Subject: Demonstration hand for our dealers

Hello,

We make training and demonstration equipment for prosthetics and robotics, and sell it through dealers. They need a powered five-finger left hand on a display stand, to show on a counter and let visitors try. We expect to sell 300 a year. It is a premium product and must look and feel like one.

It should pass for an adult's hand: palm no more than 100 mm wide, and no more than 200 mm from wrist to middle fingertip. Each finger moves on its own and curls at two joints. The thumb bends, and also swings from beside the palm to opposite the fingers. We want a pinch, pointing and a key grip. An unloaded finger should close in half a second.

Reps carry it, so the hand should stay under 700 g and the whole product under 1.5 kg. The stand may take 240 mm of counter.

For load demonstrations the hand comes off the stand into a wrist fixture, which we will make to suit yours. In any attitude each finger must move 1 kg at its tip, and the thumb 1.5 kg. With the power off, one fingertip must hold 8 kg, and four hooked fingers a 30 kg bag close to the knuckles.

It runs indoors through the working day, among dust and greasy fingers. Visitors will knock the fingertips from behind, and these must give and recover. A tug on the cable must not reach the hand's wiring. Supply is 24 V, 2 A at most, with an RS485 bus, all in one thin cable. Dealers must be able to take the hand off its stand with an ordinary key.

We have our own lathes, mills, sheet-metal cell, paint booth and assembly benches. Regular suppliers do castings, forgings, plastics, rubber, springs, gears, printing, heat treatment, plating and electronics.

Regards,
Product manager

The designer's answer:

**Eight kilograms with the power off**

The hold, rather than the motion, sizes the hand. The worst case is 8 kg on the open middle finger. The two joints of a finger will be coupled, so the load works through both. Near the open end the tip segment turns a further 1.2° for each degree at the knuckle, and the load's effective lever grows from 79 to 122 mm. That gives 78 N × 0.122 m = 9.5 N m at the knuckle. Moving 1 kg takes 9.81 N × 0.122 m = 1.2 N m. The hooked bag is milder: 74 N a finger, 22 mm from the knuckle, is 1.6 N m.

**Where the motors go**

The hand must come off its stand, so the motors belong in the hand. Motors in the column, pulling cords, would also need 9.5 N m / 8 mm = 1.2 kN in a cord, even on the largest pulley that a finger has room for.

Ten joints could have ten motors, but a 39 mm motor doesn't fit in a 37.5 mm finger segment with a joint at each end. Six motors do the work: one for each finger and two for the thumb. The four finger motors lie in the palm, where the splayed fingers bring the ring and little motors to about 16 mm between centres. A 13 mm motor leaves 3 mm there; a 16 mm one would leave almost no gap.

**A drive that locks itself**

A planetary head alone can be driven backwards. It would need a brake, and would carry the whole 9.5 N m inside 13 mm. A worm behind each knuckle avoids both. Its lead angle is atan(0.6 / 7) = 4.9°, so it holds by friction, and the 100:1 head in front of it sees only 0.0048 N m × 100 × 0.73 = 0.35 N m.

The price is efficiency, about 20 % for head and worm together. Rated torque is 0.8 A × 0.004 N m/A × 100 × 20 × 0.2 = 1.28 N m, and 1.92 N m at the 1.2 A limit. Speed is 57,000 × 6 / 2000 = 171°/s.

At the hold, the wheel's teeth carry 9.5 N m / 6 mm = 1.6 kN. A bronze wheel would be kinder to the worm but would indent, so both are case-hardened 16MnCr5 with lapped flanks. The wheel is throated, so the teeth touch along lines. A bronze nut behind the worm takes the thrust of a grip. The motor's tang has 0.5 mm of room at tip and root, so none of that thrust reaches the gearhead.

All six drives share worm, wheel, bushes, nut, cover and shaft. A 5.97 mm hexagon shaft keys the wheel to the lugs at both sides, and a flanged screw at each end clamps those lugs onto the wheel's hubs.

**Two joints from one motor, and a tip that gives**

A cord could couple the middle joint, but it stretches and needs setting. I use a crossed link, the yoke, from the knuckle block to the segment beyond the middle joint. As the knuckle of a long finger turns 70°, the middle joint goes from 10° to 99°.

The yoke's far eye is a slot that gives the pin 3 mm of travel. A torsion spring holds the pin at the slot's far end, which is also where a grip pulls it. A knock from behind folds an open middle fingertip by about 28°, and the spring returns it.

The sleeves that form the first segments are milled 7075. The yokes are stainless 420, investment cast because their arched, tapering form would take long to mill. Two lengths of each serve four fingers.

**The thumb's two axes**

A bracket with two forks at right angles joins the swing shaft to the flexion shaft, 21 mm further out. The swing motor lies across the palm, and the flexion motor inside the thumb. The thumb swings 90° and flexes 55°. Its 15 N acts 67 mm from the flexion axis, which takes 1.0 N m. At most 63 mm from the swing axis, it takes 0.95 N m there.

**Frame, skin and stand**

One milled 7075 chassis carries the four finger drives, the thumb's swing drive and the board, so the palm's skin bears no drive load. The thumb's front shell does: it passes the pinch to the flexion drive's frame. Eight skin pieces are sintered in PA12 and painted. At 300 of each, eight moulds would be hard to repay, and printing leaves the inner bosses free. All four fingers use the same fingertip, 1,200 a year, so that one is moulded in PA6-GF30. Its halves part on the finger's middle plane, and one slide draws the drafted socket.

The column is moulded ABS, shaped to draw without slides. In aluminium its 3 mm wall would add about 100 g. The base is a turned aluminium cone, 210 mm across, on four rubber feet.

**Bought parts**

Motors with heads, polymer bushes, screws, dowels, inserts, clips, feet, grommet and O-ring are bought. The pivot screws need a 7.5 mm flange, because the head has to span the 6 mm hexagon hole.

**Wires across moving joints**

No wire runs in the fingers. The thumb motor's sleeved lead crosses the flexion axis inside the thumb's root and the swing axis under the bracket, held by three clips. One board drives all motors, and its program cuts the rail's current back to 2 A. A 4.1 mm cable carries supply and bus. It is clamped to the base and meets the wrist lead at a plug pair in the column, with a turn of slack for lifting the hand off.

**Building and opening it**

Each drive is built first: the worm's bush from below, the wheel with its bushes and cover from the side, then worm, nut and motor from below. Yoke, sleeve, shaft and tip follow. Three fingers go on the chassis, the board slides in from the open side, and the little finger closes it. Thumb and shells come last.

Two M3 screws in the column's neck free the hand. The palm's shells unscrew, but one thumb screw lies under the bonded thumb pad, so opening the thumb costs a pad.

**Check against the brief**

- Palm width: met, 88 of 100 mm. Wrist to middle fingertip: met, about 176 of 200 mm.
- Mass: met by estimate for the hand, 605 of 700 g. The whole is to be weighed with its counter clamp; without it I estimate 1,345 g. That is 75 g over my own budget of 1,270 g.
- Counter space: met, 210 mm, which leaves 30 mm for the clamp.
- Standing firm while visitors try the hand: missed, since about 3 N at an open fingertip tips the stand.
- 1 kg at each fingertip: to be tested. The long fingers need 1.2 of the 1.28 N m, before their own weight, and that thin margin rests on the assumed efficiency.
- 1.5 kg at the thumb: met by calculation, 1.0 of 1.28 N m.
- 8 kg unpowered: to be tested. The tooth flanks work near their limit, the fingertip has weld lines, and the hinge pins have only 0.48 mm of wall round their threads.
- 30 kg bag: to be tested; its torque is well below the 8 kg case when the fingers share it evenly.
- Closing time: not shown yet. 70° / 171°/s = 0.41 s at no-load speed leaves 0.09 s for acceleration and drag, which must be worked out.
- Separate fingers with two joints, and a thumb that swings and bends: met. Pinch, pointing and key grip: to be tested for contact.
- 24 V, RS485, one cable: met, 4.1 mm thick. 2 A at most: open. The board's program cuts back to 2 A, and six drives at rated torque then run at a third of their speed. But its hardware trips only above 2.4 A; that threshold must come down to 2 A, and the program's below it.
- Knocks from behind: met by geometry, recovery to be tested.
- Visitors' own fingers: open. A closing finger can press with 1.92 N m / 22 mm = 87 N near the knuckle, and stays locked when the power is cut. The controller must back off on a stall, and a release that needs no power must be designed.
- All-day running: to be tested; gear wear is unknown.
- Dust and grease: to be tested. Gear rooms and wrist are closed, but the finger hinges are open and need wiping, and the palm's shells have narrow gaps round the knuckles.
- Cable tug: to be tested.
- Removal with an ordinary key: met, two M3 screws and a 2 mm hex key.
- Wrist fixture: the hand offers a 40.8 mm spigot, 11 mm long, with two M3 threads. Its strength under the loads is to be worked out.
- 300 a year at premium quality: the processes suit it; not costed.

Some weak spots remain. Only threadlocker secures the thrust nuts, so its grip must be checked against the worm's friction torque. The column's foot screws bear straight on ABS, which creeps; they need metal sleeves, not yet in the model. The swing motor's plug needs tweezers. The stand is light: 1.345 kg × 9.81 × 69 mm / 320 mm means that about 3 N at an open fingertip tips it, so load demonstrations belong in the fixture. Visitors will push harder than that, and even 1.5 kg on four feet under a 240 mm base would tip below 4 N. Before release the base must therefore get a clamp to the counter's edge, within the 155 g left, which the model still lacks. I have to work out which thicknesses and overhangs of counter it must fit, how hard a push it must hold, and how it comes off for carrying. A push toward the edge is the hard case, because only the jaw's reach under the counter then holds the base down: with 40 mm of reach, every 10 N at the fingertip asks 10 N × 320 mm / 40 mm = 80 N of the jaw. That holds only if the clamp also bears on the counter's top, right at the edge. With the rim at the edge, the nearest feet stand 105 mm − 69 mm = 36 mm further in, and a base that tips over them leaves the jaw a lever of only 4 mm. The clamped stand must then be tested with pushes at an open fingertip from every side.

design.py (build123d, millimetres) builds the pieces and their assembly, and ends with product, the parts list, where each made piece names the folder of its shop programs. Part 1 of 3:

FILE: design.py
"""Five-finger bionic hand, left, on its display stand: six worm drives move ten joints."""

import math
from bisect import bisect
from collections import namedtuple
from functools import cache
from itertools import accumulate

from build123d import *


# Stand
FOOT_D, FOOT_H, FOOT_R = 12, 3, 98
BASE_D, RIM_Z, RIM_ROUND, BASE_TOP = 210, 13, 1.5, 24
BASE_HOLLOW = [(91, FOOT_H), (91, 11), (48, 17)]  # radius, height
COLUMN_TOP, COLUMN_LIP, COLUMN_SCREW_R, POCKET_W = 146, 2.5, 39, 8.4
COLUMN_FLARE = [(44, 3), (35.5, 14), (30, 32), (26, 70), (24, 122)]  # radius, height
COLUMN_BORE = [(40.9, 3), (32.4, 14), (27.2, 32), (23.1, 70), (20.75, 108)]
WINDOW_ANGLE, WINDOW_W, WINDOW_H, RAMP_Z, RAMP_FROM = -45, 21, 7, 21, 8
CABLE_D, CLAMP_R, CLAMP_PITCH, CLAMP_H, CLAMP_SQUEEZE = 4.1, 24, 12, 5.5, 0.5
QUARTERS, DRAFT = (0, 90, 180, 270), 1

# Wrist. The hand's pieces have their origin in the middle of the ring's top face.
RING_D, RING_H, RING_ROUND, SPIGOT_PLAY = 48, 4, 1, 0.1
SPIGOT_D, SPIGOT_L, SPIGOT_BORE, RING_FLOOR = 41, 11, 33, 4
CABLE_BORE, CABLE_Y, GROMMET_D, GROMMET_LIP, GROMMET_SEAT_D = 8, 10.8, 11, 1.5, 11.5
SEAL_Z, SEAL_BORE, SEAL_CORD, SEAL_GROOVE, SEAL_LEAD = -6.3, 38.5, 1.5, 2, 1.7
KEY_W, KEY_L, KEY_ROOM = 4, 5, 0.2  # the spigot's notch, and its play on the column's key
LOCK_Z, LOCK_R, LOCK_SEAT_D, LOCK_ANGLES = -9.5, 23.3, 6.2, (270, 90)
WRIST_SCREWS = [(-5, -11), (5, -11), (-13.4, 1.8), (13.4, 1.8)]
WRIST_DOWELS, DOWEL_D, DOWEL_L, DOWEL_SEAT, DOWEL_PLAY = [(-13.4, -5.5), (13.4, -5.5)], 3, 8, 5, 0.02
SOCKET_WAIST = COLUMN_TOP - BASE_TOP - SPIGOT_L + KEY_L - 1.5
WRIST_Z = COLUMN_TOP + RING_H
LOCK_HEIGHT = WRIST_Z + LOCK_Z - BASE_TOP

# Worm drive. Origin on the output axis, which is X; the worm lies along Z, behind it.
MODULE, TEETH, PRESSURE_ANGLE, BACKLASH, WORM_PITCH_D = 0.6, 20, 20, 0.05, 7
FIRST_GAP, GAPS, CROWNING = 8, 10, 0.005  # the wheel is toothed only where the worm comes
ADDENDUM, TIP_ROOM = 1.1 * MODULE, 0.25 * MODULE  # long teeth, of which two always carry
LEAD, WHEEL_PITCH_D = math.pi * MODULE, MODULE * TEETH
LEAD_ANGLE = math.degrees(math.atan(MODULE / WORM_PITCH_D))
WORM_D, WORM_ROOT_D = WORM_PITCH_D + 2 * ADDENDUM, WORM_PITCH_D - 2 * (ADDENDUM + TIP_ROOM)
WORM_Y, GAP_R = -(WORM_PITCH_D + WHEEL_PITCH_D) / 2, WORM_D / 2 + TIP_ROOM
WORM_L, WORM_NECK_D, WORM_END = 6.4, 5.3, -12.1
TANG_T, TANG_L = 1.5, 3.2  # the tang is in its slot before the motor's thread starts
TANG_ROOM = 0.5  # at its tip and its root, so that the nut takes the worm's thrust and the gearhead none
TANG_SLOT = 3.5  # the depth of the worm's slot, whose floor is a half round against fatigue
WHEEL_W, WHEEL_RIM_D, THROAT_R, WHEEL_CHAMFER, HUB_D = 5.5, 14, WORM_PITCH_D / 2 - ADDENDUM, 0.3, 9
HUB_L, FORK_PLAY, FORK_LEAD = 11.2, 0.05, 0.4  # the pivot screws draw the lugs onto the hubs
SLEEVE_LEAD_ARC, SWING_LEAD_ARC, FLEX_LEAD_ARC = (170, 170), (130, 145), (-70, 140)  # start and sweep of the forks' lead-ins
SHAFT_FLATS, SHAFT_L, SHAFT_THREAD, KEY_PLAY = 6, 15.4, 6, 0.03  # a sliding hexagon, shorter than the fork
KEY_RELIEF_D, KEY_RELIEF_R = 1, 3.05  # the corners of the wheel's hexagon are rounded out for the quench and the grinder
SHAFT_END = [(SHAFT_FLATS / 2 - 0.4, SHAFT_L / 2), (SHAFT_FLATS / 2 + 0.8, SHAFT_L / 2 - 0.6)]  # radius and z of its lead-in
RUNNING_PLAY, END_PLAY, BUSH_PRESS, BUSH_MOUTH = 0.04, 0.05, 0.03, 0.15
BUSH_CLOSING = 0.025  # the most that a bush's bore loses as it is pressed in; it comes off the journal, with the running play
JOURNAL_UNDER = RUNNING_PLAY + BUSH_CLOSING
AXLE_SEAT_D, AXLE_FLANGE_D, AXLE_FLANGE = 10.5, 12, 0.9
ROOM_D, ROOM_HALF, COVER_D = 14.2, WHEEL_W / 2 + END_PLAY + AXLE_FLANGE, 14.6
TOP_JOURNAL, TOP_SEAT_D, TOP_FLANGE_D, TOP_BUSH_Z, WORM_ROOF, TOP_SEAT_Z = 3, 4.5, 6, 4.4, 5, 7.5
LOW_JOURNAL, THRUST_D, THRUST_T, THRUST_Z = 4, 7, 1.2, -5.9
NUT_D, NUT_PITCH, NUT_L, NUT_PILOT, NUT_SLOT = 9, 0.5, 4.2, 1.2, 1
NUT_THREAD_Z, NUT_RELIEF_D, NUT_RELIEF = THRUST_Z - NUT_PILOT + 0.4, LOW_JOURNAL + 0.5, WORM_END + TANG_SLOT - THRUST_Z + NUT_L
MOTOR_D, MOTOR_L, GEARHEAD_L, SPANNER_FLATS, SPANNER_L = 13, 39, 14, 12, 3
MOTOR_NOSE, PILOT_L, PILOT_PLAY = 3.6, 1.2, 0.02  # a pilot, and beyond it the same fine thread as the thrust nut's
CASE_W, CASE_BOTTOM, CHEEK_R, DOME_R, DOME_EDGE, NOSE_R = 11, -14, 8.1, 9.5, 2.5, 3
CASE_BACK = WORM_Y - CASE_W / 2
TAIL_BACK, TAIL_FACE, TAIL_END, TAIL_SCREWS = -2.8, 1, -23.5, [(-3.2, -11.7), (3.2, -11.7), (0, -20.5)]
LUG_R, LUG_GAP, LINK_W, PIVOT_HEAD = 6.3, HUB_L + FORK_PLAY, 15.6, 7.5
FORK_ROOM = CHEEK_R + 0.2
TAIL_MIDDLE = (TAIL_BACK + TAIL_FACE) / 2
CUTTER_R, LEAD_IN = 1.6, 0.3
BLIND_M2, BLIND_M3, PIN_THREAD, TAIL_THREAD = (5.5, 7), (7, 8.5), (4, 5.5), (4.7, 6)  # tapped and drilled depths

# Motors: 4 mNm an ampere and 3.2 ohm; 0.8 A without end, 1.2 A at the drivers' limit. The head passes 73 %, and the greased worm with its plain bearings 27.5 %.
HEAD_RATIO, MOTOR_RPM, TORQUE_CONSTANT, RATED_AMPS, PEAK_AMPS, EFFICIENCY = 100, 57000, 0.004, 0.8, 1.2, 0.2

# Fingers. Each link has Z along it and Y toward the palm; places are (y, z).
LONG, SHORT, JOINT_Y = 45.5, 37.5, -5
YOKE_PIVOT, YOKE_PIN = (-5, 8), (4.8, 5.8)  # on the knuckle block, on the middle link
FINGER_RANGE, REST_BEND = 70, 10
SLEEVE_BACK, SLEEVE_FRONT, SLEEVE_MOUTH, SLEEVE_NECK, SLEEVE_WALL = -11, 5, 16.6, (-2.1, 12.3), 1.5
SLEEVE_BELLY, LUG_ROOT, LUG_FILLET = (7.3, 12), 9, 1  # the necks are 9 deep, and rounded into the fork's floor
FORK_R, FORK_GAP, FORK_DEPTH, SLEEVE_STEP = 4.6, 10.6, 3.5, 19
YOKE_W, YOKE_GAP, YOKE_STEM, YOKE_T, EYE_W, EYE_R = 14.8, 11.4, 8, 3.2, 5.2, 2.5
YOKE_FACET = (1.9, 1.1)  # width and depth of the bevels along its back
YOKE_FACET_ROWS = [(2.5, 9.4, 0.8), (4.5, 6.2, 0.5), (6, 4.7, 0.1), (8, 4, 0), (15, 4, 0), (19, 5.6, 0)]  # z, x of the bevel's foot, and how far the back has dropped
EYE_SLOT, EYE_SLOT_W = 3, 3.2  # lets a fingertip that is knocked from behind fold against its spring
KNUCKLE_W, KNUCKLE_R, SPRING_GAP, BRIDGE_Y, TAB_W = 9.4, 4.3, 5.7, -3.3, 4
TAB_Y, TAB_Z, KNUCKLE_ROUND = -6.2, 2.8, 0.6
TONGUE_END, LINK_FRONT, LEG_ROOM, EYE_FLOOR, EYE_ROOM = 19, 7.6, 9.6, -1, 12.2
PIN_D, PIN_PLAY, HEAD_D, HEAD_H, HEAD_FLANGE, BUTTON_D, BUSH_D = 3, 0.04, 5, 1.1, 0.4, 3.6, 4.5
PIN_L, YOKE_PIN_L = LINK_W + 0.1, YOKE_W + 0.2  # the end screw seats on the pin, and doesn't squeeze the fork
BUSH_L, BUSH_FLANGE_D, BUSH_FLANGE = 2, 7.5, 0.5
SOCKET_FLATS, SOCKET_DEPTH, HEAD_ROUND, YOKE_HEAD_D, YOKE_HEAD_H = 1.55, 1.1, 0.6, 4.2, 0.8
WIRE_D, COIL_R, COILS, COIL_PITCH, LEG_L, PRELOAD = 0.55, 2.6, 7, 0.64, 6, 25
ARBOR_D, ARBOR_BORE, ARBOR_L = 4.2, PIN_D + 0.1, SPRING_GAP - 0.3  # centres the coil on the pin, with room for it to close as it winds up
RAKE = 2  # the motors lean toward the palm
Finger = namedtuple("Finger", "name knuckle splay roll length bend")
FINGERS = [
    Finger("index", (27.7, -13.3, 88.8), 4, 3, SHORT, 47),
    Finger("middle", (5.7, -15, 89.6), -1, -3, LONG, 60),
    Finger("ring", (-16.4, -13, 86.6), -3.5, -7, LONG, 60),
    Finger("little", (-36.6, -10, 84.2), -8, -7, SHORT, 60),
]

# Thumb. Its pieces have their origin on the flexion axis, Z along it and X toward its back.
SWING_AT, FLEX_OFFSET = (17, 12, 46), (21, 3)
CROSS_FROM, CROSS_TO = FORK_ROOM + 0.3, FLEX_OFFSET[0] - FORK_ROOM - 0.3
THUMB_LEAN, SWING_RANGE, FLEX_RANGE = 17, (0, 90), (-27, 28)
STOP_OVER, SWING_STOP_Z, FLEX_STOP_Y = 3, 10, 2  # degrees from the ends of travel to the stops, and the open stops' corners
PLATE_BACK, PLATE_T, PLATE_W, PLATE_END, PLATE_SCREW = -17, 3.5, 22, 4, (8.2, -9.5)
FRAME_END, FRAME_SCREWS, CHIN_W, SWING_CHIN = -42, (-17.5, -27, -38), 3.5, 6.2
THUMB_WALL, CUFF_X, CUFF_Z, PAD_Z, PAD_T, NAIL_SCREW_Z = 1.4, -2.5, 22, 53, 2.2, 61
THUMB_ROWS = [  # z, x from, x to, half width, x of the widest line
    (-18, -9, 16, 9.5, 4), (-4, -10, 17.2, 10.5, 4), (3, -10.5, 17.8, 11.2, 4),
    (12, -9.5, 18.8, 11.6, 6), (21, -7.2, 20, 11.8, 7.5), (34, -4.4, 20.6, 11.6, 8), (46, -2.8, 20, 11, 7.5), (53, -3.8, 18.4, 10.6, 6),
    (60, -7.6, 13.4, 10.2, 3.5), (66, -8, 8.2, 9, 0.8), (70, -6.2, 5.2, 7, 0), (72.4, -3.7, 3.6, 4.8, 0.2), (73.3, -1.4, 2.8, 2.6, 0.8),
]
THUMB_SEAM = [(7.6, CUFF_Z), (7.6, 42), (4.5, 55), (0.5, 66), (-2, 76)]
LIP_Y, LIP_Z, LIP_L, LIP_LAP, SIDE_GRIP, NAIL_GRIP = 8.5, 27, 13, 2, 1.2, 3
NAIL = [(0.4, 74), (7, 65.5), (12, 63.5)]  # x and z of the flat on the tip's back, and of its run-out
TIP_FLOOR = [(6, 55), (-1, 43)]  # x and z of the slope where the front shell's hollow ends; beyond it the tip is solid behind its pad
ROOT_R, ROOT_Y, ROOT_DOME_R, ROOT_ROUND, ROOT_END, ROOT_END_ROUND = 17.4, (-14, 11.3), 19, 8.6, -12.6, 3  # the heel is domed over the motor's lead
ROOT_SLANT, ROOT_SEAM, ROOT_NECK = 40, 10.3, 0.5  # the cuff ends on a slant, and the root's neck lies under its skin
ROOT_STEP, ROOT_STEP_PLAN, ROOT_STEP_EDGE = (4.6, 8.4), (-12.6, 12.6, -14.3, 12.4, 7.5), 1
ROOT_MOUTH_X, ROOT_CHEEK_R, LEAD_NOTCH, TAB_T = 2.2, 10.8, (6.6, -3.6), 1.1
BARREL_R, BARREL_Z, BARREL_ROUND, BARREL_ROOM = 12.4, (-13.8, 10.8), 3, 0.4
BARREL_SLOT, BARREL_SLOT_X, LEAD_SLOT_X, BARREL_FLANK, BARREL_TONGUE = 6.8, -0.9, -4.4, -7.6, 4.2
COVER_SCREW_Y, COVER_GRIP, COVER_LIFT = 7.2, 2, 1.6  # the cover is lifted over the swing case's screws as it slides on

FINGERTIP_ROWS = [  # z, half width, y from, y to, fullness
    (3, 8.2, -5.7, 8.6, 3.8), (10, 8.3, -5.9, 9, 3.3), (20, 8, -5, 9.4, 2.7), (28, 7.5, -2.4, 11.4, 2.4),
    (36, 6.7, 1, 12.8, 2.2), (40, 5.2, 3.2, 12.2, 2.1), (42.3, 3, 5.3, 10.7, 2), (43, 1, 7.1, 8.9, 2),
]
FINGERTIP_CORE = [(0, 3.9, -2.6, 7.3, 2.4), (21, 3.6, -2, 7.05, 2.4), (33, 3.2, 2, 6.9, 2), (39, 2.2, 4.6, 6.8, 1)]  # z, half width, y from, y to, round
SOCKET_DRAFT = 0.012  # a side, for each mm of depth
FINGER_PAD_T, FINGER_PAD_LINE = 1.6, [(16, 20), (3.6, 23), (9.6, 47)]

# Palm
SHELL_WALL, COLLAR_R, DECK_Z, VALLEY_Y, VALLEY_L, SEAM_GAP = 1.7, 7.75, -4.5, -5.6, 14, 0.2
DECK_ROLL = [  # the deck rolls over into the palm: y from its crown, drop, and what is left of a web's height
    (-12, 1.6, 0.8), (-6, 0.6, 0.8), (0, 0.3, 0.85), (5, 0.9, 1), (9.5, 2.6, 1), (13.5, 5.5, 0.7), (18, 9.8, 0.2), (23, 14.8, 0),
]
DECK_CROWNS, DECK_FLAT, DECK_WALL, WINDOW_FRONT = (-0.2, 1.6, 1, -0.6), 5.5, 1.4, 7  # y of the crown at each knuckle
RIDGE = (0.15, 0.6, 1.2, 1.4, 1.2, 0.6, 0.15)  # heights across the rounded web between two fingers
COLLAR_RIM = [(-28, -1.8), (-7.2, 2.7)]
EAR = [(-26, -20), (-12, 1.2, 8), (-4.6, 4, 8), (3.4, 4, 4.4), (5.6, -4.6, 6), (20, -20)]  # y, z and round of its corners
EAR_INSIDE, EAR_ROUND, EAR_POCKET, EAR_POCKET_Y = LINK_W / 2 + 0.95, 1.9, 2.6, -16.2
BOSS_D, BOSS_HOLE, BOSS_SEAT = 6.4, 2.4, 4.3  # for M2 screws in sintered nylon
PALM_ROWS = [  # z, x from, x to, back, palm, y of the widest line, arch of the back, fullness of the four quarters
    (0, -23.5, 23.5, -23.5, 23.5, 0, 0, 2, 2, 2, 2),
    (7, -26.5, 26, -24.6, 22.5, -3, 0, 2.2, 2.2, 2, 2.1),
    (15, -32.5, 31.5, -26.6, 19, -7, 0, 2.4, 2.6, 2, 2.4),
    (25, -38.5, 35.5, -29.6, 15.5, -10, 0.05, 2.8, 3, 1.8, 3),
    (37, -43, 38, -32.7, 14.3, -12, 0.11, 3.4, 3.6, 1.7, 4.6),
    (50, -46, 39, -33.2, 14, -12, 0.15, 4.1, 4.6, 1.7, 4.8),
    (65, -47.5, 39.5, -33, 9.5, -12, 0.17, 5, 5.6, 1.9, 3.6),
    (76, -48.5, 39.5, -32.6, 3.5, -12, 0.2, 5.4, 5.6, 2.8, 3.6),
    (84, -48.5, 39.2, -32.3, -1.5, -12, 0.2, 4.6, 4.6, 3.6, 4),
    (98, -48.8, 39.2, -32.2, -4, -12, 0.2, 4, 4, 3.6, 4),
]
PALM_SEAM = [(-1, -1), (-4, 9), (-10, 25), (-12, 40), (-12, 58), (-16.5, 110)]
CROWN_X, CREST_POINTS, SHOULDER = 8, (10, 10, 11, 10, 11), 5  # the flanks stay full further up than the back
THENAR_X, THENAR_Z = 22, 23
LAMP_Z, LAMP_SIZE, LAMP_FLOOR = 11.5, (23, 7), -23
PALM_PAD = [(-35, 21, 13), (2, 21, 13), (2, 61, 4), (20, 61, 3), (20, 76, 4), (0, 76, 40), (-35, 70, 5)]  # x, z, radius
PALM_PAD_PROUD, PALM_PAD_SUNK = 0.7, 0.5
WEB_BACK, WEB_FRONT, SPINE_FRONT, WEB_EDGE, BEAM_Z = -10, -4.5, -2.5, -7.5, 59
HEEL_BACK, HEEL_FRONT, HEEL_W, HEEL_H = -15, 5, 34, 10
SEAT_W, SEAT_TOP, SEAT_END, SEAT_LIP, SEAT_GRIP, SEAT_BORE = CASE_W + 0.06, -8.4, TAIL_END - 2.5, 1.5, 2.6, 5
SEAT_RELIEF = (0.5, 1.1)  # depth and length, for the fillet under the wheel
HEEL_SCREWS = [(-10, 4.5), (10, 4.5)]
TIE_SCREWS, THENAR_SCREWS = [(-5.2, 69), (16, 69)], [(26.5, 28), (27, 62)]
BOARD_Y, BOARD_T, BOARD_W, BOARD_Z = -11.5, 1, 48, (10.5, 61.5)
BOARD_SCREWS = [(0, 24.5), (-4.8, 57), (16, 57)]  # between the motors
FINGER_SOCKETS = [(17.9, 16), (6, 16), (-6, 16), (-17.9, 16)]
SWING_SOCKET, FLEX_SOCKET, SUPPLY_SOCKET = (-15, 56), (-16.5, 34.5), (-15.5, 25)
LEAD_D, CLIP_T, CLIP_W = 3, 0.25, 4
CLIP_EYE = (3.8, LEAD_D / 2 + CLIP_T)
FRAME_CLIP_Z, BRACKET_CLIP_Y, BRACKET_CLIP_TURN, CHASSIS_CLIP = -24.4, 1, -20, (-2.5, 30.8)
SUPPLY_NETS, RAIL_VOLTS, RAIL_AMPS = ["+24V", "GND", "RS485_A", "RS485_B"], 24, 2

X, Y, Z = Vector(1, 0, 0), Vector(0, 1, 0), Vector(0, 0, 1)
SUB, KEEP = Mode.SUBTRACT, Mode.INTERSECT


# ---------------------------------------------------------------- sketches and features


def polar(r, angle):
    return r * math.cos(math.radians(angle)), r * math.sin(math.radians(angle))


def outline(plane, *corners):
    """A polygon on the plane; a third number rounds that corner."""
    with BuildSketch(plane) as sketch:
        area = sum(a[0] * b[1] - a[1] * b[0] for a, b in zip(corners, corners[1:] + corners[:1]))
        Polygon(*[c[:2] for c in corners[:: 1 if area > 0 else -1]], align=None)
        for c in corners:
            if len(c) > 2:
                fillet(sketch.vertices().sort_by_distance((c[0], c[1], 0))[0], c[2])
    return sketch.sketch


def pane(plane, u0, u1, v0, v1, r=0):
    """A rectangle on the plane, with corners of radius r."""
    return outline(plane, *[(u, v, r) if r else (u, v) for u, v in ((u0, v0), (u1, v0), (u1, v1), (u0, v1))])


def level(y):
    """The plane at y, with x and z as its axes."""
    return Plane.XZ.offset(-y)


def turned(*corners, mode=Mode.ADD):
    """Revolves (radius, z) corners about Z."""
    revolve(outline(Plane.XZ, *corners), Axis.Z, mode=mode)


def post(at, along, d, length):
    return Solid.make_cylinder(d / 2, length, Plane(origin=at, z_dir=along))


def bore(at, along, d, depth):
    add(post(at, along, d, depth), mode=SUB)


def lead_in(at, along, d):
    add(Solid.make_cone(d / 2 + LEAD_IN, d / 2 - LEAD_IN, 2 * LEAD_IN, Plane(origin=at, z_dir=along)), mode=SUB)


def tapped(at, along, d, depth, drilled):
    """A blind metric thread, and the tap drill's hole beyond it."""
    bore(at, along, d, depth)
    bore(at, along, d - {2: 0.4, 2.5: 0.45, 3: 0.5}[d], drilled)


def keyed(plane):
    """Cuts the hexagon hole for the output shaft."""
    with BuildSketch(plane) as sketch:
        RegularPolygon(SHAFT_FLATS / 2, 6, major_radius=False)
    extrude(sketch.sketch, LINK_W, both=True, mode=SUB)


def lead_ins(middle, along, width, d):
    """Lead-ins at both mouths of a through hole."""
    for side in (-1, 1):
        lead_in(Vector(middle) + along * side * width / 2, along * -side, d)


def fork_lead_ins(plane, start, sweep):
    """Chamfers the inner edges of a fork's two round lugs, over an arc about the plane's normal."""
    for side in (-1, 1):
        corner = [(LUG_R - 2 * FORK_LEAD, -FORK_LEAD), (LUG_R + FORK_LEAD, -FORK_LEAD), (LUG_R + FORK_LEAD, 2 * FORK_LEAD)]
        wedge = outline(Plane.XZ, *[(r, side * (LUG_GAP / 2 + z)) for r, z in corner]).face()
        add(plane.location * Rot(0, 0, start) * Solid.revolve(wedge, sweep, Axis.Z), mode=SUB)


def prism(sketch, along):
    return Solid.extrude(sketch.face(), along)


ACROSS = Plane(origin=(0, 0, 0), x_dir=Z, z_dir=X)
FLEX_PLANE = Plane(origin=(*FLEX_OFFSET, 0), x_dir=X, z_dir=Y)


# ---------------------------------------------------------------- sculpted bodies


def eased(rows, count):
    """Rows at even steps, on curves that pass through the given ones and never overshoot them."""
    steps = [math.hypot(b[0] - a[0], max(abs(v - u) for u, v in zip(a[1:4], b[1:4]))) for a, b in zip(rows, rows[1:])]
    rates = [[(v - u) / h for u, v in zip(a, b)] for a, b, h in zip(rows, rows[1:], steps)]
    slopes = [rates[0], *([2 * p * q / (p + q) if p * q > 0 else 0 for p, q in zip(a, b)] for a, b in zip(rates, rates[1:])), rates[-1]]
    run, out = [0, *accumulate(steps)], []
    for i in range(count):
        s = i * run[-1] / (count - 1)
        k = min(bisect(run, s), len(steps)) - 1
        t, h = (s - run[k]) / steps[k], steps[k]
        out.append([(1 + 2 * t) * (1 - t) ** 2 * a + t * (1 - t) ** 2 * h * p + t * t * (3 - 2 * t) * b + t * t * (t - 1) * h * q
                    for a, b, p, q in zip(rows[k], rows[k + 1], slopes[k], slopes[k + 1])])
    return out


def spaced(points, count):
    """count points at even steps along a line of points, without its last."""
    run = [0, *accumulate((b - a).length for a, b in zip(points, points[1:]))]
    spots = [(bisect(run, s := run[-1] * k / count) - 1, s) for k in range(count)]
    return [points[i] + (points[i + 1] - points[i]) * ((s - run[i]) / (run[i + 1] - run[i])) for i, s in spots]


def oval(z, x0, x1, y0, y1, cx, cy, powers, count):
    """A level outline from -x by way of -y, count points to each half. Power 2 is an ellipse, 4 is full."""
    fine = []
    for k in range(241):
        c, s = polar(1, 180 + 1.5 * k)
        n = powers[min(k // 60, 3)]
        r = (abs(c) ** n + abs(s) ** n) ** (-1 / n)
        fine.append(Vector(cx + r * c * (x1 - cx if c > 0 else cx - x0), cy + r * s * (y1 - cy if s > 0 else cy - y0), z))
    return spaced(fine[:121], count) + spaced(fine[120:], count)


def skin(rings, wall=0.0, start=0):
    """The solid lofted through level rings of points, or the room that lies a wall's thickness inside it."""
    wires = []
    for i, ring in enumerate(rings):
        below, above, points = rings[max(i - 1, 0)], rings[min(i + 1, len(rings) - 1)], []
        for k, p in enumerate(ring):
            n = (ring[(k + 1) % len(ring)] - ring[k - 1]).cross(above[k] - below[k]).normalized()
            points.append(p - Vector(n.X, n.Y, 0) * (wall / (n.X**2 + n.Y**2)))
        wires.append(Wire([Edge.make_spline(points[start:] + points[:start], periodic=True, parameters=list(range(len(ring) + 1)))]))
    return Solid.make_loft(wires)


def shrunk(rows, wall, signs):
    """Rows of a body with round ends, a wall smaller all round; signs says which way each column moves."""
    first, last = rows[0][0], rows[-1][0]
    ends = lambda z: max(0, 1 - (z - first) / 10) ** 2 - max(0, 1 - (last - z) / 10) ** 2
    return [(z + wall * ends(z), *(v + s * wall * math.sqrt(1 - 0.95 * ends(z) ** 2) for v, s in zip(rest, signs))) for z, *rest in rows]


@cache
def fingertip_body(wall=0.0):
    rows = eased(shrunk(FINGERTIP_ROWS, wall, (-1, 1, -1, 0)), 22)
    return skin([oval(z, -w, w, y0, y1, 0, (y0 + y1) / 2, [n] * 4, 12) for z, w, y0, y1, n in rows], start=5)


@cache
def thumb_body(wall=0.0):
    rows = eased(shrunk(THUMB_ROWS, wall, (1, -1, -1, 0)), 36)
    return skin([oval(z, x0, x1, -w, w, cx, 0, [2.4] * 4, 12) for z, x0, x1, w, cx in rows], start=13)


@cache
def seat(finger):
    """Where a finger's knuckle block lies in the hand."""
    return Pos(finger.knuckle) * Rot(0, 0, finger.roll) * Rot(RAKE, finger.splay, 0)


def spot(place, *point):
    return (place * Pos(*point)).position


def knuckle_line(z, smooth):
    """Where each point of the smooth back goes to form a collar round each dome, with a valley between each two."""
    at = lambda f, x, y: Vector(*tuple(spot(seat(f), x, WORM_Y + y, z - f.knuckle[2]))[:2], z)
    row, stretches = FINGERS[::-1], [[smooth[0]]]
    for finger, beside in zip(row, row[1:] + [None]):
        stretches[-1] += [at(finger, *polar(COLLAR_R, a)) for a in range(210 if finger is row[0] else 180, 271, 10)]
        stretches.append([at(finger, *polar(COLLAR_R, a)) for a in range(270, 361 if beside else 331, 10)])
        if beside:
            a, b = stretches[-1][-1], at(beside, -COLLAR_R, 0)
            stretches[-1] += [(a + b) / 2 + (a - b) * polar(0.5, t)[0] + Y * polar(VALLEY_Y - WORM_Y, t)[1] for t in range(15, 180, 15)]
    stretches[0].insert(1, smooth[1])
    stretches[-1] += [smooth[-4] - X * 0.7, *smooth[-2:]]
    return [p for stretch, count in zip(stretches, CREST_POINTS) for p in spaced(stretch, count)]


@cache
def palm_body(wall=0.0):
    """The palm's skin: a smooth back that runs out into the four collars."""
    rings, count = [], sum(CREST_POINTS)
    for z, x0, x1, y0, y1, cy, arch, *powers in eased(PALM_ROWS, 30):
        ring = oval(z, x0, x1, y0, y1, 0, cy, powers, count)
        ring[:count] = [p + Y * (cy - p.Y) * arch * ((p.X - CROWN_X) / 45) ** 2 for p in ring[:count]]
        if z > 60:
            for k, p in enumerate(knuckle_line(z, ring[:count + 1])):
                deck = FINGERS[1].knuckle[2] + DECK_Z - (p.X - CROWN_X) ** 2 / 400
                shoulder = SHOULDER * min(max(1.6 - min(k, count - k) / 7, 0), 1)
                t = min(max(1 - (deck + 2.5 + shoulder - z) / (VALLEY_L - shoulder), 0), 1)
                ring[k] += (p - ring[k]) * (t * t * (3 - 2 * t))
        rings.append(ring)
    return skin([[p - Z * (1 + wall) for p in rings[0]], *rings[1:]], wall, start=count + 16)


# ---------------------------------------------------------------- stand


def drafted(sketch, height, mode=Mode.ADD):
    """Extrudes along Z with the mould's draft."""
    add(Solid.extrude_taper(sketch.face(), Z * height, DRAFT), mode=mode)


def make_base():
    rim, ramp = BASE_D / 2, Plane.XY.offset(RAMP_Z).rotated((0, 0, WINDOW_ANGLE))
    with BuildPart() as base:
        turned((0, BASE_TOP), (COLUMN_FLARE[0][0], BASE_TOP), (rim, RIM_Z, RIM_ROUND), (rim, FOOT_H), *BASE_HOLLOW, (0, BASE_HOLLOW[-1][1]))
        # Ramp under the cable window
        extrude(pane(ramp, RAMP_FROM, rim, -WINDOW_W / 2, WINDOW_W / 2, 4.2), BASE_TOP - RAMP_Z, mode=SUB)
        for angle in QUARTERS:
            bore((*polar(COLUMN_SCREW_R, angle), BASE_TOP), -Z, 4, BASE_TOP)
        for side in (-1, 1):
            bore(ramp.from_local_coords((CLAMP_R, side * CLAMP_PITCH / 2)), -Z, 3, RAMP_Z)
    return base.part


def flared(points):
    """The solid inside a curve of (radius, height) points."""
    with BuildPart() as body:
        with BuildSketch(Plane.XZ.rotated((0, 0, 135))):
            with BuildLine():
                Spline(*points)
                Polyline(points[-1], (0, points[-1][1]), (0, 0), (points[0][0] + 0.05, 0), points[0])
            make_face()
        revolve(axis=Axis.Z)
    return body.part


def screw_pockets(wall=0.0):
    """The four scoops for the column's screws, or the walls round them."""
    half, floor = POCKET_W / 2 + wall, Plane.XY.offset(0 if wall else COLUMN_LIP)
    scoop = pane(floor, COLUMN_SCREW_R - half, COLUMN_SCREW_R + 14, -half, half, half - 0.2).face()
    return [Rot(0, 0, angle) * Solid.extrude_taper(scoop, Z * 24, -DRAFT) for angle in QUARTERS]


def column_blank():
    """The column as it is moulded."""
    height, socket = COLUMN_TOP - BASE_TOP, SPIGOT_D / 2
    with BuildPart() as column:
        add(flared(COLUMN_FLARE))
        add(flared(COLUMN_BORE) - screw_pockets(2), mode=SUB)
        turned((0, COLUMN_BORE[-1][1]), COLUMN_BORE[-1], (socket, SOCKET_WAIST), (socket + 0.06, height - SEAL_LEAD), (socket + 0.6, height), (0, height), mode=SUB)
        # A pointed key finds the spigot's notch before the seal enters
        key = [(KEY_W / 2 - KEY_ROOM - 0.1, SOCKET_WAIST - 4), (KEY_W / 2 - KEY_ROOM, SOCKET_WAIST), (0.6, SOCKET_WAIST + 1.2)]
        rib = prism(outline(Plane.YZ, *key, *[(-y, z) for y, z in key[::-1]]), X * (socket + 1))
        add(rib - Solid.make_cone(socket - 2, socket - 2.1, 4, Plane.XY.offset(key[0][1])) - Solid.make_cone(socket - 2.1, socket - 1.1, 2, Plane.XY.offset(SOCKET_WAIST)))
        add(screw_pockets(), mode=SUB)
        drafted(pane(Plane.XY.rotated((0, 0, WINDOW_ANGLE)), 0, BASE_D / 2, -WINDOW_W / 2, WINDOW_W / 2), WINDOW_H, SUB)
        for angle in QUARTERS:
            bore((*polar(COLUMN_SCREW_R, angle), 0), Z, 4.5, COLUMN_LIP)
    return column.part


def make_column():
    with BuildPart() as column:
        add(column_blank())
        for angle in LOCK_ANGLES:
            out = Vector(*polar(1, angle))
            bore(Z * LOCK_HEIGHT, out, 3.4, RING_D)
            bore(Z * LOCK_HEIGHT + out * LOCK_R, out, LOCK_SEAT_D, RING_D)
    return column.part


def make_cable_clamp():
    with BuildPart() as clamp:
        extrude(pane(Plane.XY, -3.5, 3.5, -9.5, 9.5, 3), CLAMP_H)
        extrude(pane(Plane.YZ, -CABLE_D / 2, CABLE_D / 2, -3, CABLE_D - CLAMP_SQUEEZE, 2), 4, both=True, mode=SUB)
        with GridLocations(0, CLAMP_PITCH, 1, 2):
            Hole(1.7)
    return clamp.part


def make_wrist_ring():
    ring, spigot, end = RING_D / 2, SPIGOT_D / 2 - SPIGOT_PLAY, -RING_H - SPIGOT_L
    with BuildPart() as wrist:
        turned((0, 0), (ring, 0, RING_ROUND), (ring, -RING_H), (spigot, -RING_H), (spigot, end + 0.5), (spigot - 0.5, end),
               (SPIGOT_BORE / 2, end), (SPIGOT_BORE / 2, -RING_FLOOR), (0, -RING_FLOOR))
        bore(Y * CABLE_Y, -Z, CABLE_BORE, RING_FLOOR)
        bore(Y * CABLE_Y, -Z, GROMMET_SEAT_D, GROMMET_LIP)
        revolve(pane(Plane.XZ, SEAL_BORE / 2, ring, SEAL_Z - SEAL_GROOVE / 2, SEAL_Z + SEAL_GROOVE / 2), Axis.Z, mode=SUB)
        for at in WRIST_SCREWS:
            bore((*at, 0), -Z, 3.4, RING_FLOOR)
        for at in WRIST_DOWELS:
            bore((*at, 0), -Z, DOWEL_D + DOWEL_PLAY, RING_FLOOR)
            lead_in((*at, 0), -Z, DOWEL_D)
        extrude(pane(Plane.XY.offset(end), 0, ring, -KEY_W / 2, KEY_W / 2), KEY_L, mode=SUB)
        for angle in LOCK_ANGLES:
            bore(Z * LOCK_Z, Vector(*polar(1, angle)), 3, ring)
    return wrist.part


# ---------------------------------------------------------------- worm drive


@cache
def dome(stop=False):
    """The barrel round the worm, closed by the dome. The thumb's runs on into a stop, which meets the floor of the bracket's fork."""
    top, nose = YOKE_PIVOT[1] + NOSE_R, YOKE_PIVOT[0] + NOSE_R
    c, s = polar(1, THUMB_LEAN - FLEX_RANGE[0] + STOP_OVER)
    with BuildPart() as barrel:
        with BuildSketch(Plane.XY.offset(CASE_BOTTOM)):
            SlotOverall(-2 * CASE_BACK, CASE_W, rotation=90)
        extrude(amount=30)
        with BuildSketch(Plane.YZ):
            with BuildLine():
                crown = CenterArc((YOKE_PIVOT[0] - 1, top - DOME_R), DOME_R, 90, 90)
                if stop:
                    front = Polyline((nose, 0), (FLEX_STOP_Y, 0), (FLEX_STOP_Y, (CROSS_FROM - FLEX_STOP_Y * c) / s), ((CROSS_FROM - top * s) / c, top))
                else:
                    front = CenterArc(YOKE_PIVOT, NOSE_R, 0, 90)
                Line(front @ 1, crown @ 0)
                Polyline(crown @ 1, ((crown @ 1).X, CASE_BOTTOM), (nose, CASE_BOTTOM), front @ 0)
            make_face()
        extrude(amount=CASE_W, both=True, mode=KEEP)
        on_side = lambda p: abs(math.hypot(p.X, min(p.Y - WORM_Y, 0)) - CASE_W / 2) < 0.01
        on_top = lambda p: p.Z > (top - 0.01 if stop and p.Y > nose else 3)
        fillet([e for e in barrel.edges() if on_side(e @ 0.5) and on_top(e @ 0.5)], DOME_EDGE)
    return barrel.part


def fork_floor(bend, aside):
    """A place (y, z) on the floor of the bracket's fork, bent about the housing's axis."""
    return tuple(swung((aside, CROSS_FROM), bend))[:2]


def cheeks(tail_end, chin=False):
    """Side view of the drum round the wheel, and of the tail that lies along the motor. The chin is the thumb's closed stop."""
    with BuildSketch(Plane.YZ) as side:
        Circle(CHEEK_R)
        add(pane(Plane.XY, WORM_Y, TAIL_FACE, CASE_BOTTOM, 0))
        add(pane(Plane.XY, TAIL_BACK, TAIL_FACE, tail_end, 0))
        if chin:
            stop = fork_floor(90 - THUMB_LEAN + FLEX_RANGE[1] + STOP_OVER, LINK_W / 2 - 1)
            add(outline(Plane.XY, (0, 0), polar(CHEEK_R, -9), stop, (0, stop[1])))
        fillet(side.vertices().sort_by_distance((TAIL_FACE, -CHEEK_R, 0))[0], CUTTER_R)
    return side.sketch


def gear_room():
    """Cuts the closed, greased room for worm and wheel, the seats of bushes and cover, and the thread for nut and motor."""
    mouth, side = (0, WORM_Y, CASE_BOTTOM), X * -CASE_W / 2
    for d, z in ((NUT_D, NUT_THREAD_Z), (NUT_D - NUT_PITCH, WORM_ROOF), (TOP_SEAT_D, TOP_SEAT_Z)):
        bore(mouth, Z, d, z - CASE_BOTTOM)
    for d, x in ((AXLE_SEAT_D, CASE_W / 2), (ROOM_D, ROOM_HALF), (COVER_D, -ROOM_HALF)):
        bore(side, X, d, x + CASE_W / 2)
    for at, along, d in ((mouth, Z, NUT_D), ((0, WORM_Y, WORM_ROOF), Z, TOP_SEAT_D), (side, X, COVER_D), (X * ROOM_HALF, X, AXLE_SEAT_D)):
        lead_in(at, along, d)


def make_knuckle_block():
    with BuildPart() as block:
        add(dome())
        extrude(cheeks(TAIL_END), CASE_W / 2, both=True)
        gear_room()
        bore((-CASE_W / 2, *YOKE_PIVOT), X, PIN_D, CASE_W)
        for x, z in TAIL_SCREWS:
            tapped((x, TAIL_FACE, z), -Y, 2.5, *TAIL_THREAD)
    return block.part


def make_thumb_frame():
    with BuildPart() as frame:
        add(dome(stop=True))
        extrude(cheeks(FRAME_END), CASE_W / 2, both=True)
        # The chin stands at one side, and the motor's lead passes beside it
        add(Pos(-CASE_W / 2, 0, 0) * prism(cheeks(FRAME_END, chin=True), X * CHIN_W))
        gear_room()
        for z in FRAME_SCREWS:
            tapped((-CASE_W / 2, TAIL_MIDDLE, z), X, 2, *BLIND_M2)
        tapped((CASE_W / 2, TAIL_MIDDLE, FRAME_CLIP_Z), -X, 2, *BLIND_M2)
    return frame.part


def make_swing_case():
    """The bracket's flank meets its horn at the open end, and the floor of the fork meets its chin at the closed end."""
    horn = tuple(swung((FLEX_OFFSET[1] - LINK_W / 2, SWING_STOP_Z), -STOP_OVER))[:2]
    chin, neck = fork_floor(SWING_RANGE[1] + STOP_OVER, SWING_CHIN), WORM_Y + CASE_W / 2
    throat = (neck, -math.sqrt(chin[0] ** 2 + chin[1] ** 2 - neck**2))
    with BuildPart() as case:
        with BuildSketch(Plane.YZ) as side:
            with BuildLine():
                Polyline(chin, (CHEEK_R, 0), (horn[0], 0), horn, (PLATE_BACK + PLATE_T, 9), (PLATE_BACK, PLATE_END), (PLATE_BACK, CASE_BOTTOM), (neck, CASE_BOTTOM), throat)
                RadiusArc(throat, chin, -math.hypot(*chin))
            make_face()
            Circle(CHEEK_R)
            for corner, r in (((horn[0], 6), CUTTER_R), (throat, 3.2), ((PLATE_BACK + PLATE_T, 9), 2)):
                fillet(side.vertices().sort_by_distance(corner)[0], r)
        extrude(amount=CASE_W / 2, both=True)
        extrude(pane(Plane.YZ, PLATE_BACK, PLATE_BACK + PLATE_T, CASE_BOTTOM, PLATE_END), PLATE_W / 2, both=True)
        gear_room()
        for side in (-1, 1):
            bore((side * PLATE_SCREW[0], PLATE_BACK, PLATE_SCREW[1]), Y, 2.7, PLATE_T)
    return case.part


def gap_width(d):
    """Width of the worm's groove at the diameter d."""
    return LEAD / 2 + BACKLASH + (d - WORM_PITCH_D) * math.tan(math.radians(PRESSURE_ANGLE))


def worm_profile(stock=0.0):
    """(radius, z) from the upper journal down, with the thrust collar under the thread; stock is left on journals and thrust faces for grinding."""
    top, low = (TOP_JOURNAL - JOURNAL_UNDER) / 2 + stock, (LOW_JOURNAL - RUNNING_PLAY) / 2 + stock
    end, shoulder, neck, collar = TOP_SEAT_Z - 0.5, TOP_BUSH_Z - END_PLAY + stock, WORM_NECK_D / 2, THRUST_Z + THRUST_T
    return [(top - 0.3 - stock, end), (top, end - 0.3 - stock), (top, shoulder), (neck, shoulder), (neck, WORM_L / 2),
            (WORM_D / 2, WORM_L / 2), (WORM_D / 2, -WORM_L / 2), (neck, -WORM_L / 2), (neck, collar), (THRUST_D / 2, collar),
            (THRUST_D / 2, THRUST_Z - stock), (low, THRUST_Z - stock), (low, WORM_END + 0.3 + stock), (low - 0.3 - stock, WORM_END)]


def make_worm():
    start, profile = -3 * LEAD, worm_profile()
    corners = [(d / 2, start + side * gap_width(d) / 2) for d, side in ((WORM_ROOT_D, -1), (WORM_D + 0.2, -1), (WORM_D + 0.2, 1), (WORM_ROOT_D, 1))]
    groove = Solid.sweep(outline(Plane.XZ, *corners).face(), Edge.make_helix(LEAD, LEAD, WORM_PITCH_D / 2, (0, 0, start)), is_frenet=True)
    mouth = [(TANG_T / 2 + LEAD_IN, WORM_END), (TANG_T / 2, WORM_END + LEAD_IN)]
    with BuildPart() as worm:
        turned((0, profile[0][1]), *profile[:9], (0, profile[8][1]))
        for turn in range(6):
            add(Pos(0, 0, turn * LEAD) * groove, mode=SUB)
        turned((0, profile[9][1]), *profile[9:], (0, WORM_END))
        with BuildSketch(Plane.YZ):
            with Locations((0, WORM_END)):
                SlotOverall(2 * TANG_SLOT, TANG_T, rotation=90)
            add(outline(Plane.XY, *mouth, *[(-y, z) for y, z in mouth[::-1]]))
        extrude(amount=3, both=True, mode=SUB)
    return worm.part


def flank(r, z, side):
    """The point of a wheel's flank at radius r and at z: the furthest that the thread reaches as it rolls through the gap."""
    reached = []
    for angle in (k / 4 for k in range(-140, 180)):
        x, y = polar(r, angle)
        if (d := 2 * math.hypot(WORM_Y + x, z)) < 2 * GAP_R:
            thread = (LEAD - gap_width(d) + BACKLASH) / 2 + side * LEAD * math.asin(2 * z / d) / math.tau + CROWNING * (2 * z / WHEEL_W) ** 2
            reached.append(angle + math.degrees(2 * (thread - y) / WHEEL_PITCH_D))
    return polar(r, side * max(reached))


def tooth_gap(z):
    """The section at z of a gap that wraps round the worm, so that the two touch along a line."""
    root, top = -WORM_Y - math.sqrt(GAP_R**2 - z**2), WHEEL_RIM_D / 2 + 0.1
    start = root + TIP_ROOM
    left, right = ([flank(start + (top - start) * k / 5, z, side) for k in range(6)] for side in (1, -1))
    with BuildSketch(Plane.XY.offset(z)) as gap:
        with BuildLine():
            Spline(*right)
            Line(right[-1], left[-1])
            Spline(*left[::-1])
            ThreePointArc(left[0], (root, (left[0][1] + right[0][1]) / 2), right[0])
        make_face()
    return gap.sketch


def wheel_key(flats=SHAFT_FLATS):
    """The wheel's hexagon hole, with its relieved corners."""
    with BuildSketch() as key:
        RegularPolygon(flats / 2, 6, major_radius=False, rotation=90)
        with PolarLocations(KEY_RELIEF_R, 6, 90):
            Circle(KEY_RELIEF_D / 2)
    return key.sketch


def make_worm_wheel():
    """Throated, with two hubs that run in the axle bushes and are clamped between the fork's lugs."""
    gap = Solid.make_loft([tooth_gap(k * (WHEEL_W / 6 + 0.01)).wire() for k in range(-3, 4)])
    with BuildPart() as wheel:
        Cylinder(WHEEL_RIM_D / 2, WHEEL_W)
        chamfer(wheel.edges().filter_by(GeomType.CIRCLE), WHEEL_CHAMFER)
        Torus(-WORM_Y, THROAT_R, mode=SUB)
        with PolarLocations(0, GAPS, 360 * FIRST_GAP / TEETH, 360 * GAPS / TEETH):
            add(gap, mode=SUB)
        hub = [(0, HUB_L / 2), (HUB_D / 2 - LEAD_IN, HUB_L / 2), ((HUB_D - JOURNAL_UNDER) / 2, HUB_L / 2 - LEAD_IN)]
        turned(*hub, *[(r, -z) for r, z in hub[::-1]])
        extrude(wheel_key(), HUB_L, both=True, mode=SUB)
        lead_ins((0, 0, 0), Z, HUB_L, SHAFT_FLATS)
    return wheel.part


def make_output_shaft():
    end = [(0, SHAFT_L / 2), *SHAFT_END]
    with BuildPart() as shaft:
        with BuildSketch():
            RegularPolygon((SHAFT_FLATS - KEY_PLAY) / 2, 6, major_radius=False)
        extrude(amount=SHAFT_L / 2, both=True)
        turned(*end, *[(r, -z) for r, z in end[::-1]], mode=KEEP)
        for side in (-1, 1):
            tapped(Z * side * SHAFT_L / 2, Z * -side, 2.5, SHAFT_THREAD, SHAFT_L / 2)
    return shaft.part


def bush_profile(seat_d, length, flange_d, flange):
    """(radius, z) of a pressed bush's outside, from its tip to the thrust face at z = 0."""
    r = (seat_d + BUSH_PRESS) / 2
    return [(r - 0.15, length), (r, length - LEAD_IN), (r, flange), (flange_d / 2, flange), (flange_d / 2, 0)]


AXLE_BUSH = bush_profile(AXLE_SEAT_D, (CASE_W - WHEEL_W) / 2 - END_PLAY, AXLE_FLANGE_D, AXLE_FLANGE)
WORM_BUSH = bush_profile(TOP_SEAT_D, TOP_SEAT_Z - 0.5 - TOP_BUSH_Z, TOP_FLANGE_D, WORM_ROOF - TOP_BUSH_Z)


def bronze_bush(inside, profile):
    with BuildPart() as bush:
        turned((inside / 2, profile[0][1]), *profile, (inside / 2 + BUSH_MOUTH, 0), (inside / 2, BUSH_MOUTH))
    return bush.part


def make_axle_bush():
    return bronze_bush(HUB_D, AXLE_BUSH)


def make_worm_bush():
    return bronze_bush(TOP_JOURNAL, WORM_BUSH)


def nut_profile():
    """(radius, z) from the thrust face down: the pilot, then the thread."""
    pilot = (NUT_D - NUT_PITCH - PILOT_PLAY) / 2
    return [(pilot - 0.2, 0), (pilot, -LEAD_IN), (pilot, -NUT_PILOT), (NUT_D / 2, -NUT_PILOT - LEAD_IN), (NUT_D / 2, -NUT_L)]

def make_thrust_nut():
    """Bears the worm's collar and lower journal, and sets its end play."""
    with BuildPart() as nut:
        turned((LOW_JOURNAL / 2, -BUSH_MOUTH), (LOW_JOURNAL / 2 + BUSH_MOUTH, 0), *nut_profile(), (LOW_JOURNAL / 2, -NUT_L))
        bore(Z * -NUT_L, Z, NUT_RELIEF_D, NUT_RELIEF)
        extrude(pane(Plane.XY.offset(-NUT_L), -NUT_D, NUT_D, -TANG_T / 2, TANG_T / 2), NUT_SLOT, mode=SUB)
    return nut.part


def make_gear_cover():
    """Pressed into the drum's side; the fork's lug lies over it, and a push on the wheel's far hub takes it out."""
    with BuildPart() as cover:
        add(post((0, 0, 0), Z, COVER_D + BUSH_PRESS, CASE_W / 2 - ROOM_HALF))
        Hole(AXLE_SEAT_D / 2)
        lead_in((0, 0, 0), Z, AXLE_SEAT_D)
    return cover.part


# ---------------------------------------------------------------- fingers


def swung(point, angle):
    """A place (y, z), bent toward the palm about the origin."""
    c, s = polar(1, angle)
    return Vector(point[0] * c + point[1] * s, point[1] * c - point[0] * s)


def heading(v):
    return math.degrees(math.atan2(v.X, v.Y))


def yoke_length(length):
    return round((Vector(JOINT_Y, length) + swung(YOKE_PIN, REST_BEND) - Vector(YOKE_PIVOT)).length, 1)


def linkage(length, bend):
    """The crossed four-bar: the middle joint's bend, and the yoke's angle, for a bend of the knuckle."""
    joint, crank = swung((JOINT_Y, length), bend) - Vector(YOKE_PIVOT), Vector(YOKE_PIN)
    spread = math.acos((yoke_length(length) ** 2 - joint.length**2 - crank.length**2) / (2 * joint.length * crank.length))
    tip = heading(joint) + math.degrees(spread) - heading(crank)
    return tip - bend, heading(joint + swung(YOKE_PIN, tip))


def sleeve_bores():
    """Sections of the sleeve's hollow: from the knuckle, and from the middle joint."""
    return (-LUG_GAP / 2, LUG_GAP / 2, SLEEVE_BACK + SLEEVE_WALL, 0, 4.1), (-FORK_GAP / 2, FORK_GAP / 2, JOINT_Y + BRIDGE_Y, 3.6, 3.1)


def sleeve(length):
    half = LINK_W / 2
    with BuildPart() as part:
        with BuildSketch(Plane.XY.offset(-LUG_R - 1)) as section:
            with BuildLine():
                crown = ThreePointArc((-half, SLEEVE_BACK + 3.3), (0, SLEEVE_BACK), (half, SLEEVE_BACK + 3.3))
                Polyline(crown @ 1, (half, LUG_R + 1), (-half, LUG_R + 1), crown @ 0)
            make_face()
            fillet(section.vertices().group_by(Axis.Y)[0], 3.5)
        extrude(amount=length + 15)
        # Side view: lug, slanted mouth, the flat on the back, the fork, and room for the fingertip
        with BuildSketch(Plane.YZ) as side:
            add(outline(Plane.XY, (SLEEVE_BACK - 0.1, SLEEVE_MOUTH), (*SLEEVE_NECK, CUTTER_R), (SLEEVE_NECK[0], 1), polar(LUG_R, -4), (*SLEEVE_BELLY, 20), (SLEEVE_FRONT, length - 13, 3),
                        (-2.8, length - 8.8, 2), (-3.8, length - 2), (JOINT_Y - FORK_R, length), (SLEEVE_BACK - 0.1, length - 18)))
            Circle(LUG_R)
            with Locations((JOINT_Y, length)):
                Circle(FORK_R)
            fillet(side.vertices().sort_by_distance((SLEEVE_NECK[0], LUG_R, 0))[0], CUTTER_R)
        extrude(amount=LINK_W, both=True, mode=KEEP)
        corner = pane(Plane.XY, half - 2, half + 1, -FORK_R - 1, 2 - FORK_R) - pane(Plane.XY, 0, half, -FORK_R, FORK_R, 2)
        rounding = Pos(0, JOINT_Y, length) * Solid.revolve(corner.face(), 205, Axis((0, 0, 0), -X))
        add([rounding, rounding.mirror(Plane.YZ)], mode=SUB)
        extrude(pane(Plane.XZ, -LUG_GAP / 2, LUG_GAP / 2, -2 * LUG_R, LUG_ROOT, LUG_FILLET), 12, both=True, mode=SUB)
        fork_lead_ins(Plane.YZ, *SLEEVE_LEAD_ARC)
        lower, upper = sleeve_bores()
        extrude(pane(Plane.XY, *lower), length - SLEEVE_STEP, mode=SUB)
        extrude(pane(Plane.XY.offset(length - SLEEVE_STEP - 1), *upper), SLEEVE_STEP + 1, mode=SUB)
        for floor, depth in ((SLEEVE_BACK, FORK_DEPTH), (JOINT_Y + BRIDGE_Y, KNUCKLE_R + 1)):
            extrude(pane(level(floor), -FORK_GAP / 2, FORK_GAP / 2, length - depth, length + 10, CUTTER_R), 20, dir=Y, mode=SUB)
        keyed(ACROSS)
        lead_ins((0, 0, 0), X, LINK_W, SHAFT_FLATS)
        bore((-half, JOINT_Y, length), X, PIN_D, LINK_W)
    return part.part


def make_long_sleeve():
    return sleeve(LONG)


def make_short_sleeve():
    return sleeve(SHORT)


def yoke_spine(length):
    """The yoke's middle line: arched over the wheel, and dipping under the spring."""
    end = yoke_length(length)
    return [(0, 0), (-1.5, 6), (0.6, end - 11), (0, end)]


def eye_slot(length):
    """The centres of the slot's ends. The spring holds the pin against the far one, and so does a grip."""
    far = yoke_length(length) - (EYE_SLOT_W - PIN_D) / 2
    return far - EYE_SLOT + EYE_SLOT_W - PIN_D, far


def yoke_facet(length):
    """What the bevel takes off one edge of the yoke's back, from the fork's shoulder to where it runs out in the sleeve."""
    (y0, z0), (y1, z1) = yoke_spine(length)[1:3]
    (wide, deep), wires = YOKE_FACET, []
    for z, half, drop in eased(YOKE_FACET_ROWS, 16):
        y = y0 + (y1 - y0) * (z - z0) / (z1 - z0) - YOKE_T / 2 + drop
        wires.append(Wire.make_polygon([(half - 2 * wide, y - deep, z), (half + wide, y - deep, z), (half + wide, y + 2 * deep, z)]))
    return Solid.make_loft(wires)


def yoke(length, holes=True):
    spine, end = yoke_spine(length), yoke_length(length)
    edge = lambda side: [(y + side * YOKE_T / 2, z, 10) if 0 < z < end else (y + side * YOKE_T / 2, z) for y, z in spine]
    plan = [(YOKE_GAP / 2, 3.6, 2.3), (YOKE_GAP / 2, -4), (YOKE_W / 2, -4), (YOKE_W / 2, 3.2, 3.5), (YOKE_STEM / 2, 6.2, 4.5),
            (YOKE_STEM / 2, 17, 20), (EYE_W / 2, end - 11, 20), (EYE_W / 2, end + 4)]
    with BuildPart() as part:
        with BuildSketch(Plane.YZ) as side:
            add(outline(Plane.XY, *edge(1), *edge(-1)[::-1]))
            Circle(EYE_R)
            SlotCenterPoint((0, end - EYE_SLOT / 2), (0, end), 2 * EYE_R)
            fillet([v for v in side.vertices() if 0.5 < min(v.Y, end - EYE_SLOT - v.Y) < EYE_R], 3)
        extrude(amount=YOKE_W, both=True)
        extrude(outline(Plane.XZ, *plan, *[(-c[0], *c[1:]) for c in plan[::-1]]), 10, both=True, mode=KEEP)
        fillet(sharp_edges(part.part), 0.7)
        facet = yoke_facet(length)
        add([facet, facet.mirror(Plane.YZ)], mode=SUB)
        # The fork's underside clears the drum when the finger is closed
        drum = swung([-v for v in YOKE_PIVOT], -linkage(length, FINGER_RANGE + STOP_OVER)[1])
        bore((-YOKE_GAP / 2 + 0.05, drum.X, drum.Y), X, 2 * CHEEK_R + 0.3, YOKE_GAP - 0.1)
        if holes:
            bore((-YOKE_W, 0, 0), X, PIN_D, 2 * YOKE_W)
            with BuildSketch(Plane.YZ):
                SlotCenterPoint((0, sum(eye_slot(length)) / 2), (0, eye_slot(length)[1]), EYE_SLOT_W)
            extrude(amount=EYE_W, both=True, mode=SUB)
    return part.part


def sharp_edges(part):
    normals = {}
    for face in part.faces():
        for edge in face.edges():
            normals.setdefault(edge, []).append(face.normal_at(edge @ 0.5))
    return [edge for edge, n in normals.items() if n[0].dot(n[-1]) < 0.95]


def make_long_yoke():
    return yoke(LONG)


def make_short_yoke():
    return yoke(SHORT)


def link_side():
    """Side view of the middle link: the knuckle, the eye for the yoke's pin, and the tongue in the fingertip."""
    with BuildSketch(Plane.YZ) as side:
        add(outline(Plane.XY, (-KNUCKLE_R, 0), polar(KNUCKLE_R, -35), (LINK_FRONT, 3.4, 3), (LINK_FRONT, 10.5, 2), (4, TONGUE_END, 2), (-2, TONGUE_END, 2), (-KNUCKLE_R, 10.5, 4)))
        Circle(KNUCKLE_R)
    return side.sketch


def make_middle_link():
    with BuildPart() as link:
        extrude(link_side(), KNUCKLE_W / 2, both=True)
        fillet([edge for face in link.faces().filter_by(Axis.X) for edge in face.edges()], KNUCKLE_ROUND)
        extrude(outline(Plane.YZ, (TAB_Y, TAB_Z), (-4, TAB_Z), (-4, 8), (TAB_Y, 5.5)), TAB_W / 2, both=True)
        for floor, end in ((BRIDGE_Y, LEG_ROOM), (EYE_FLOOR, EYE_ROOM)):
            extrude(pane(level(floor), -SPRING_GAP / 2, SPRING_GAP / 2, -8, end, CUTTER_R), 12, dir=Y, mode=SUB)
        extrude(pane(level(BRIDGE_Y), -SPRING_GAP / 2, SPRING_GAP / 2, -8, TAB_Z, CUTTER_R), 4, dir=-Y, mode=SUB)
        bore((-KNUCKLE_W / 2, 0, 0), X, BUSH_D, KNUCKLE_W)
        bore((-KNUCKLE_W / 2, *YOKE_PIN), X, PIN_D, KNUCKLE_W)
        lead_ins((0, 0, 0), X, KNUCKLE_W, BUSH_D)
        lead_ins((0, *YOKE_PIN), X, KNUCKLE_W, PIN_D)
    return link.part


def finger_pad_zone():
    return prism(outline(Plane.YZ.offset(-30), *FINGER_PAD_LINE, (40, FINGER_PAD_LINE[-1][1]), (40, FINGER_PAD_LINE[0][1])), X * 60)


def fingertip_blank():
    """The outside, with the pad's bed, the pin's hole and the seats of its heads."""
    (y, z), r = YOKE_PIN, HEAD_D / 2 + 0.25
    with BuildPart() as blank:
        add(fingertip_body())
        add(finger_pad_zone() - fingertip_body(FINGER_PAD_T), mode=SUB)
        bore((-10, y, z), X, PIN_D + 0.4, 20)
        for side in (-1, 1):
            extrude(pane(Plane.YZ.offset(side * LINK_W / 2), y - r, y + r, -r, z + r, r - 0.2), 2 * side, mode=SUB)
    return blank.part


def fingertip_room():
    """The drafted socket for the middle link, the core beyond it, and the room for fork, tab and yoke."""
    back, front, end, waist = -KNUCKLE_R - SEAM_GAP, LINK_FRONT + SEAM_GAP, TONGUE_END + SEAM_GAP, 10.5
    wedge = lambda y, half, top: outline(level(y), (-half, 0), (half, 0), (half - top * SOCKET_DRAFT, top), (top * SOCKET_DRAFT - half, top))
    with BuildPart() as room:
        side = [(back, 0), (front, 0), (front - waist * SOCKET_DRAFT, waist), (4 + SEAM_GAP, end), (-2 - SEAM_GAP, end), (back + waist * SOCKET_DRAFT, waist)]
        extrude(outline(Plane.YZ, *side), 10, both=True)
        extrude(wedge(0, KNUCKLE_W / 2 + 0.3, end + 1), 10, both=True, mode=KEEP)
        loft([pane(Plane.XY.offset(z), -half, half, *rest) for z, half, *rest in FINGERTIP_CORE], ruled=True)
        extrude(wedge(0, TAB_W / 2 + 0.3, 8), 12, dir=-Y)
        extrude(wedge(0, SPRING_GAP / 2 + 0.3, 8.4), 12, dir=Y)
        extrude(outline(Plane.YZ, (-12, -10), (12, -10), (12, 7.5), (5.1, 3.1), (-12, 3.1)), 10, both=True)
        add(post((-10, 0, 0), X, 2 * FORK_R + 0.7, 20))
    return room.part


def make_fingertip():
    with BuildPart() as tip:
        add(fingertip_blank())
        add(fingertip_room(), mode=SUB)
    return tip.part


def make_finger_pad():
    with BuildPart() as pad:
        add(fingertip_body())
        add(finger_pad_zone(), mode=KEEP)
        add(fingertip_body(FINGER_PAD_T), mode=SUB)
    return pad.part


HINGE_HEAD = ((HEAD_D / 2, 0), (HEAD_D / 2, HEAD_FLANGE), (BUTTON_D / 2, HEAD_FLANGE), (BUTTON_D / 2, HEAD_H, HEAD_ROUND))
YOKE_HEAD = ((YOKE_HEAD_D / 2, 0), (YOKE_HEAD_D / 2, YOKE_HEAD_H, HEAD_ROUND))
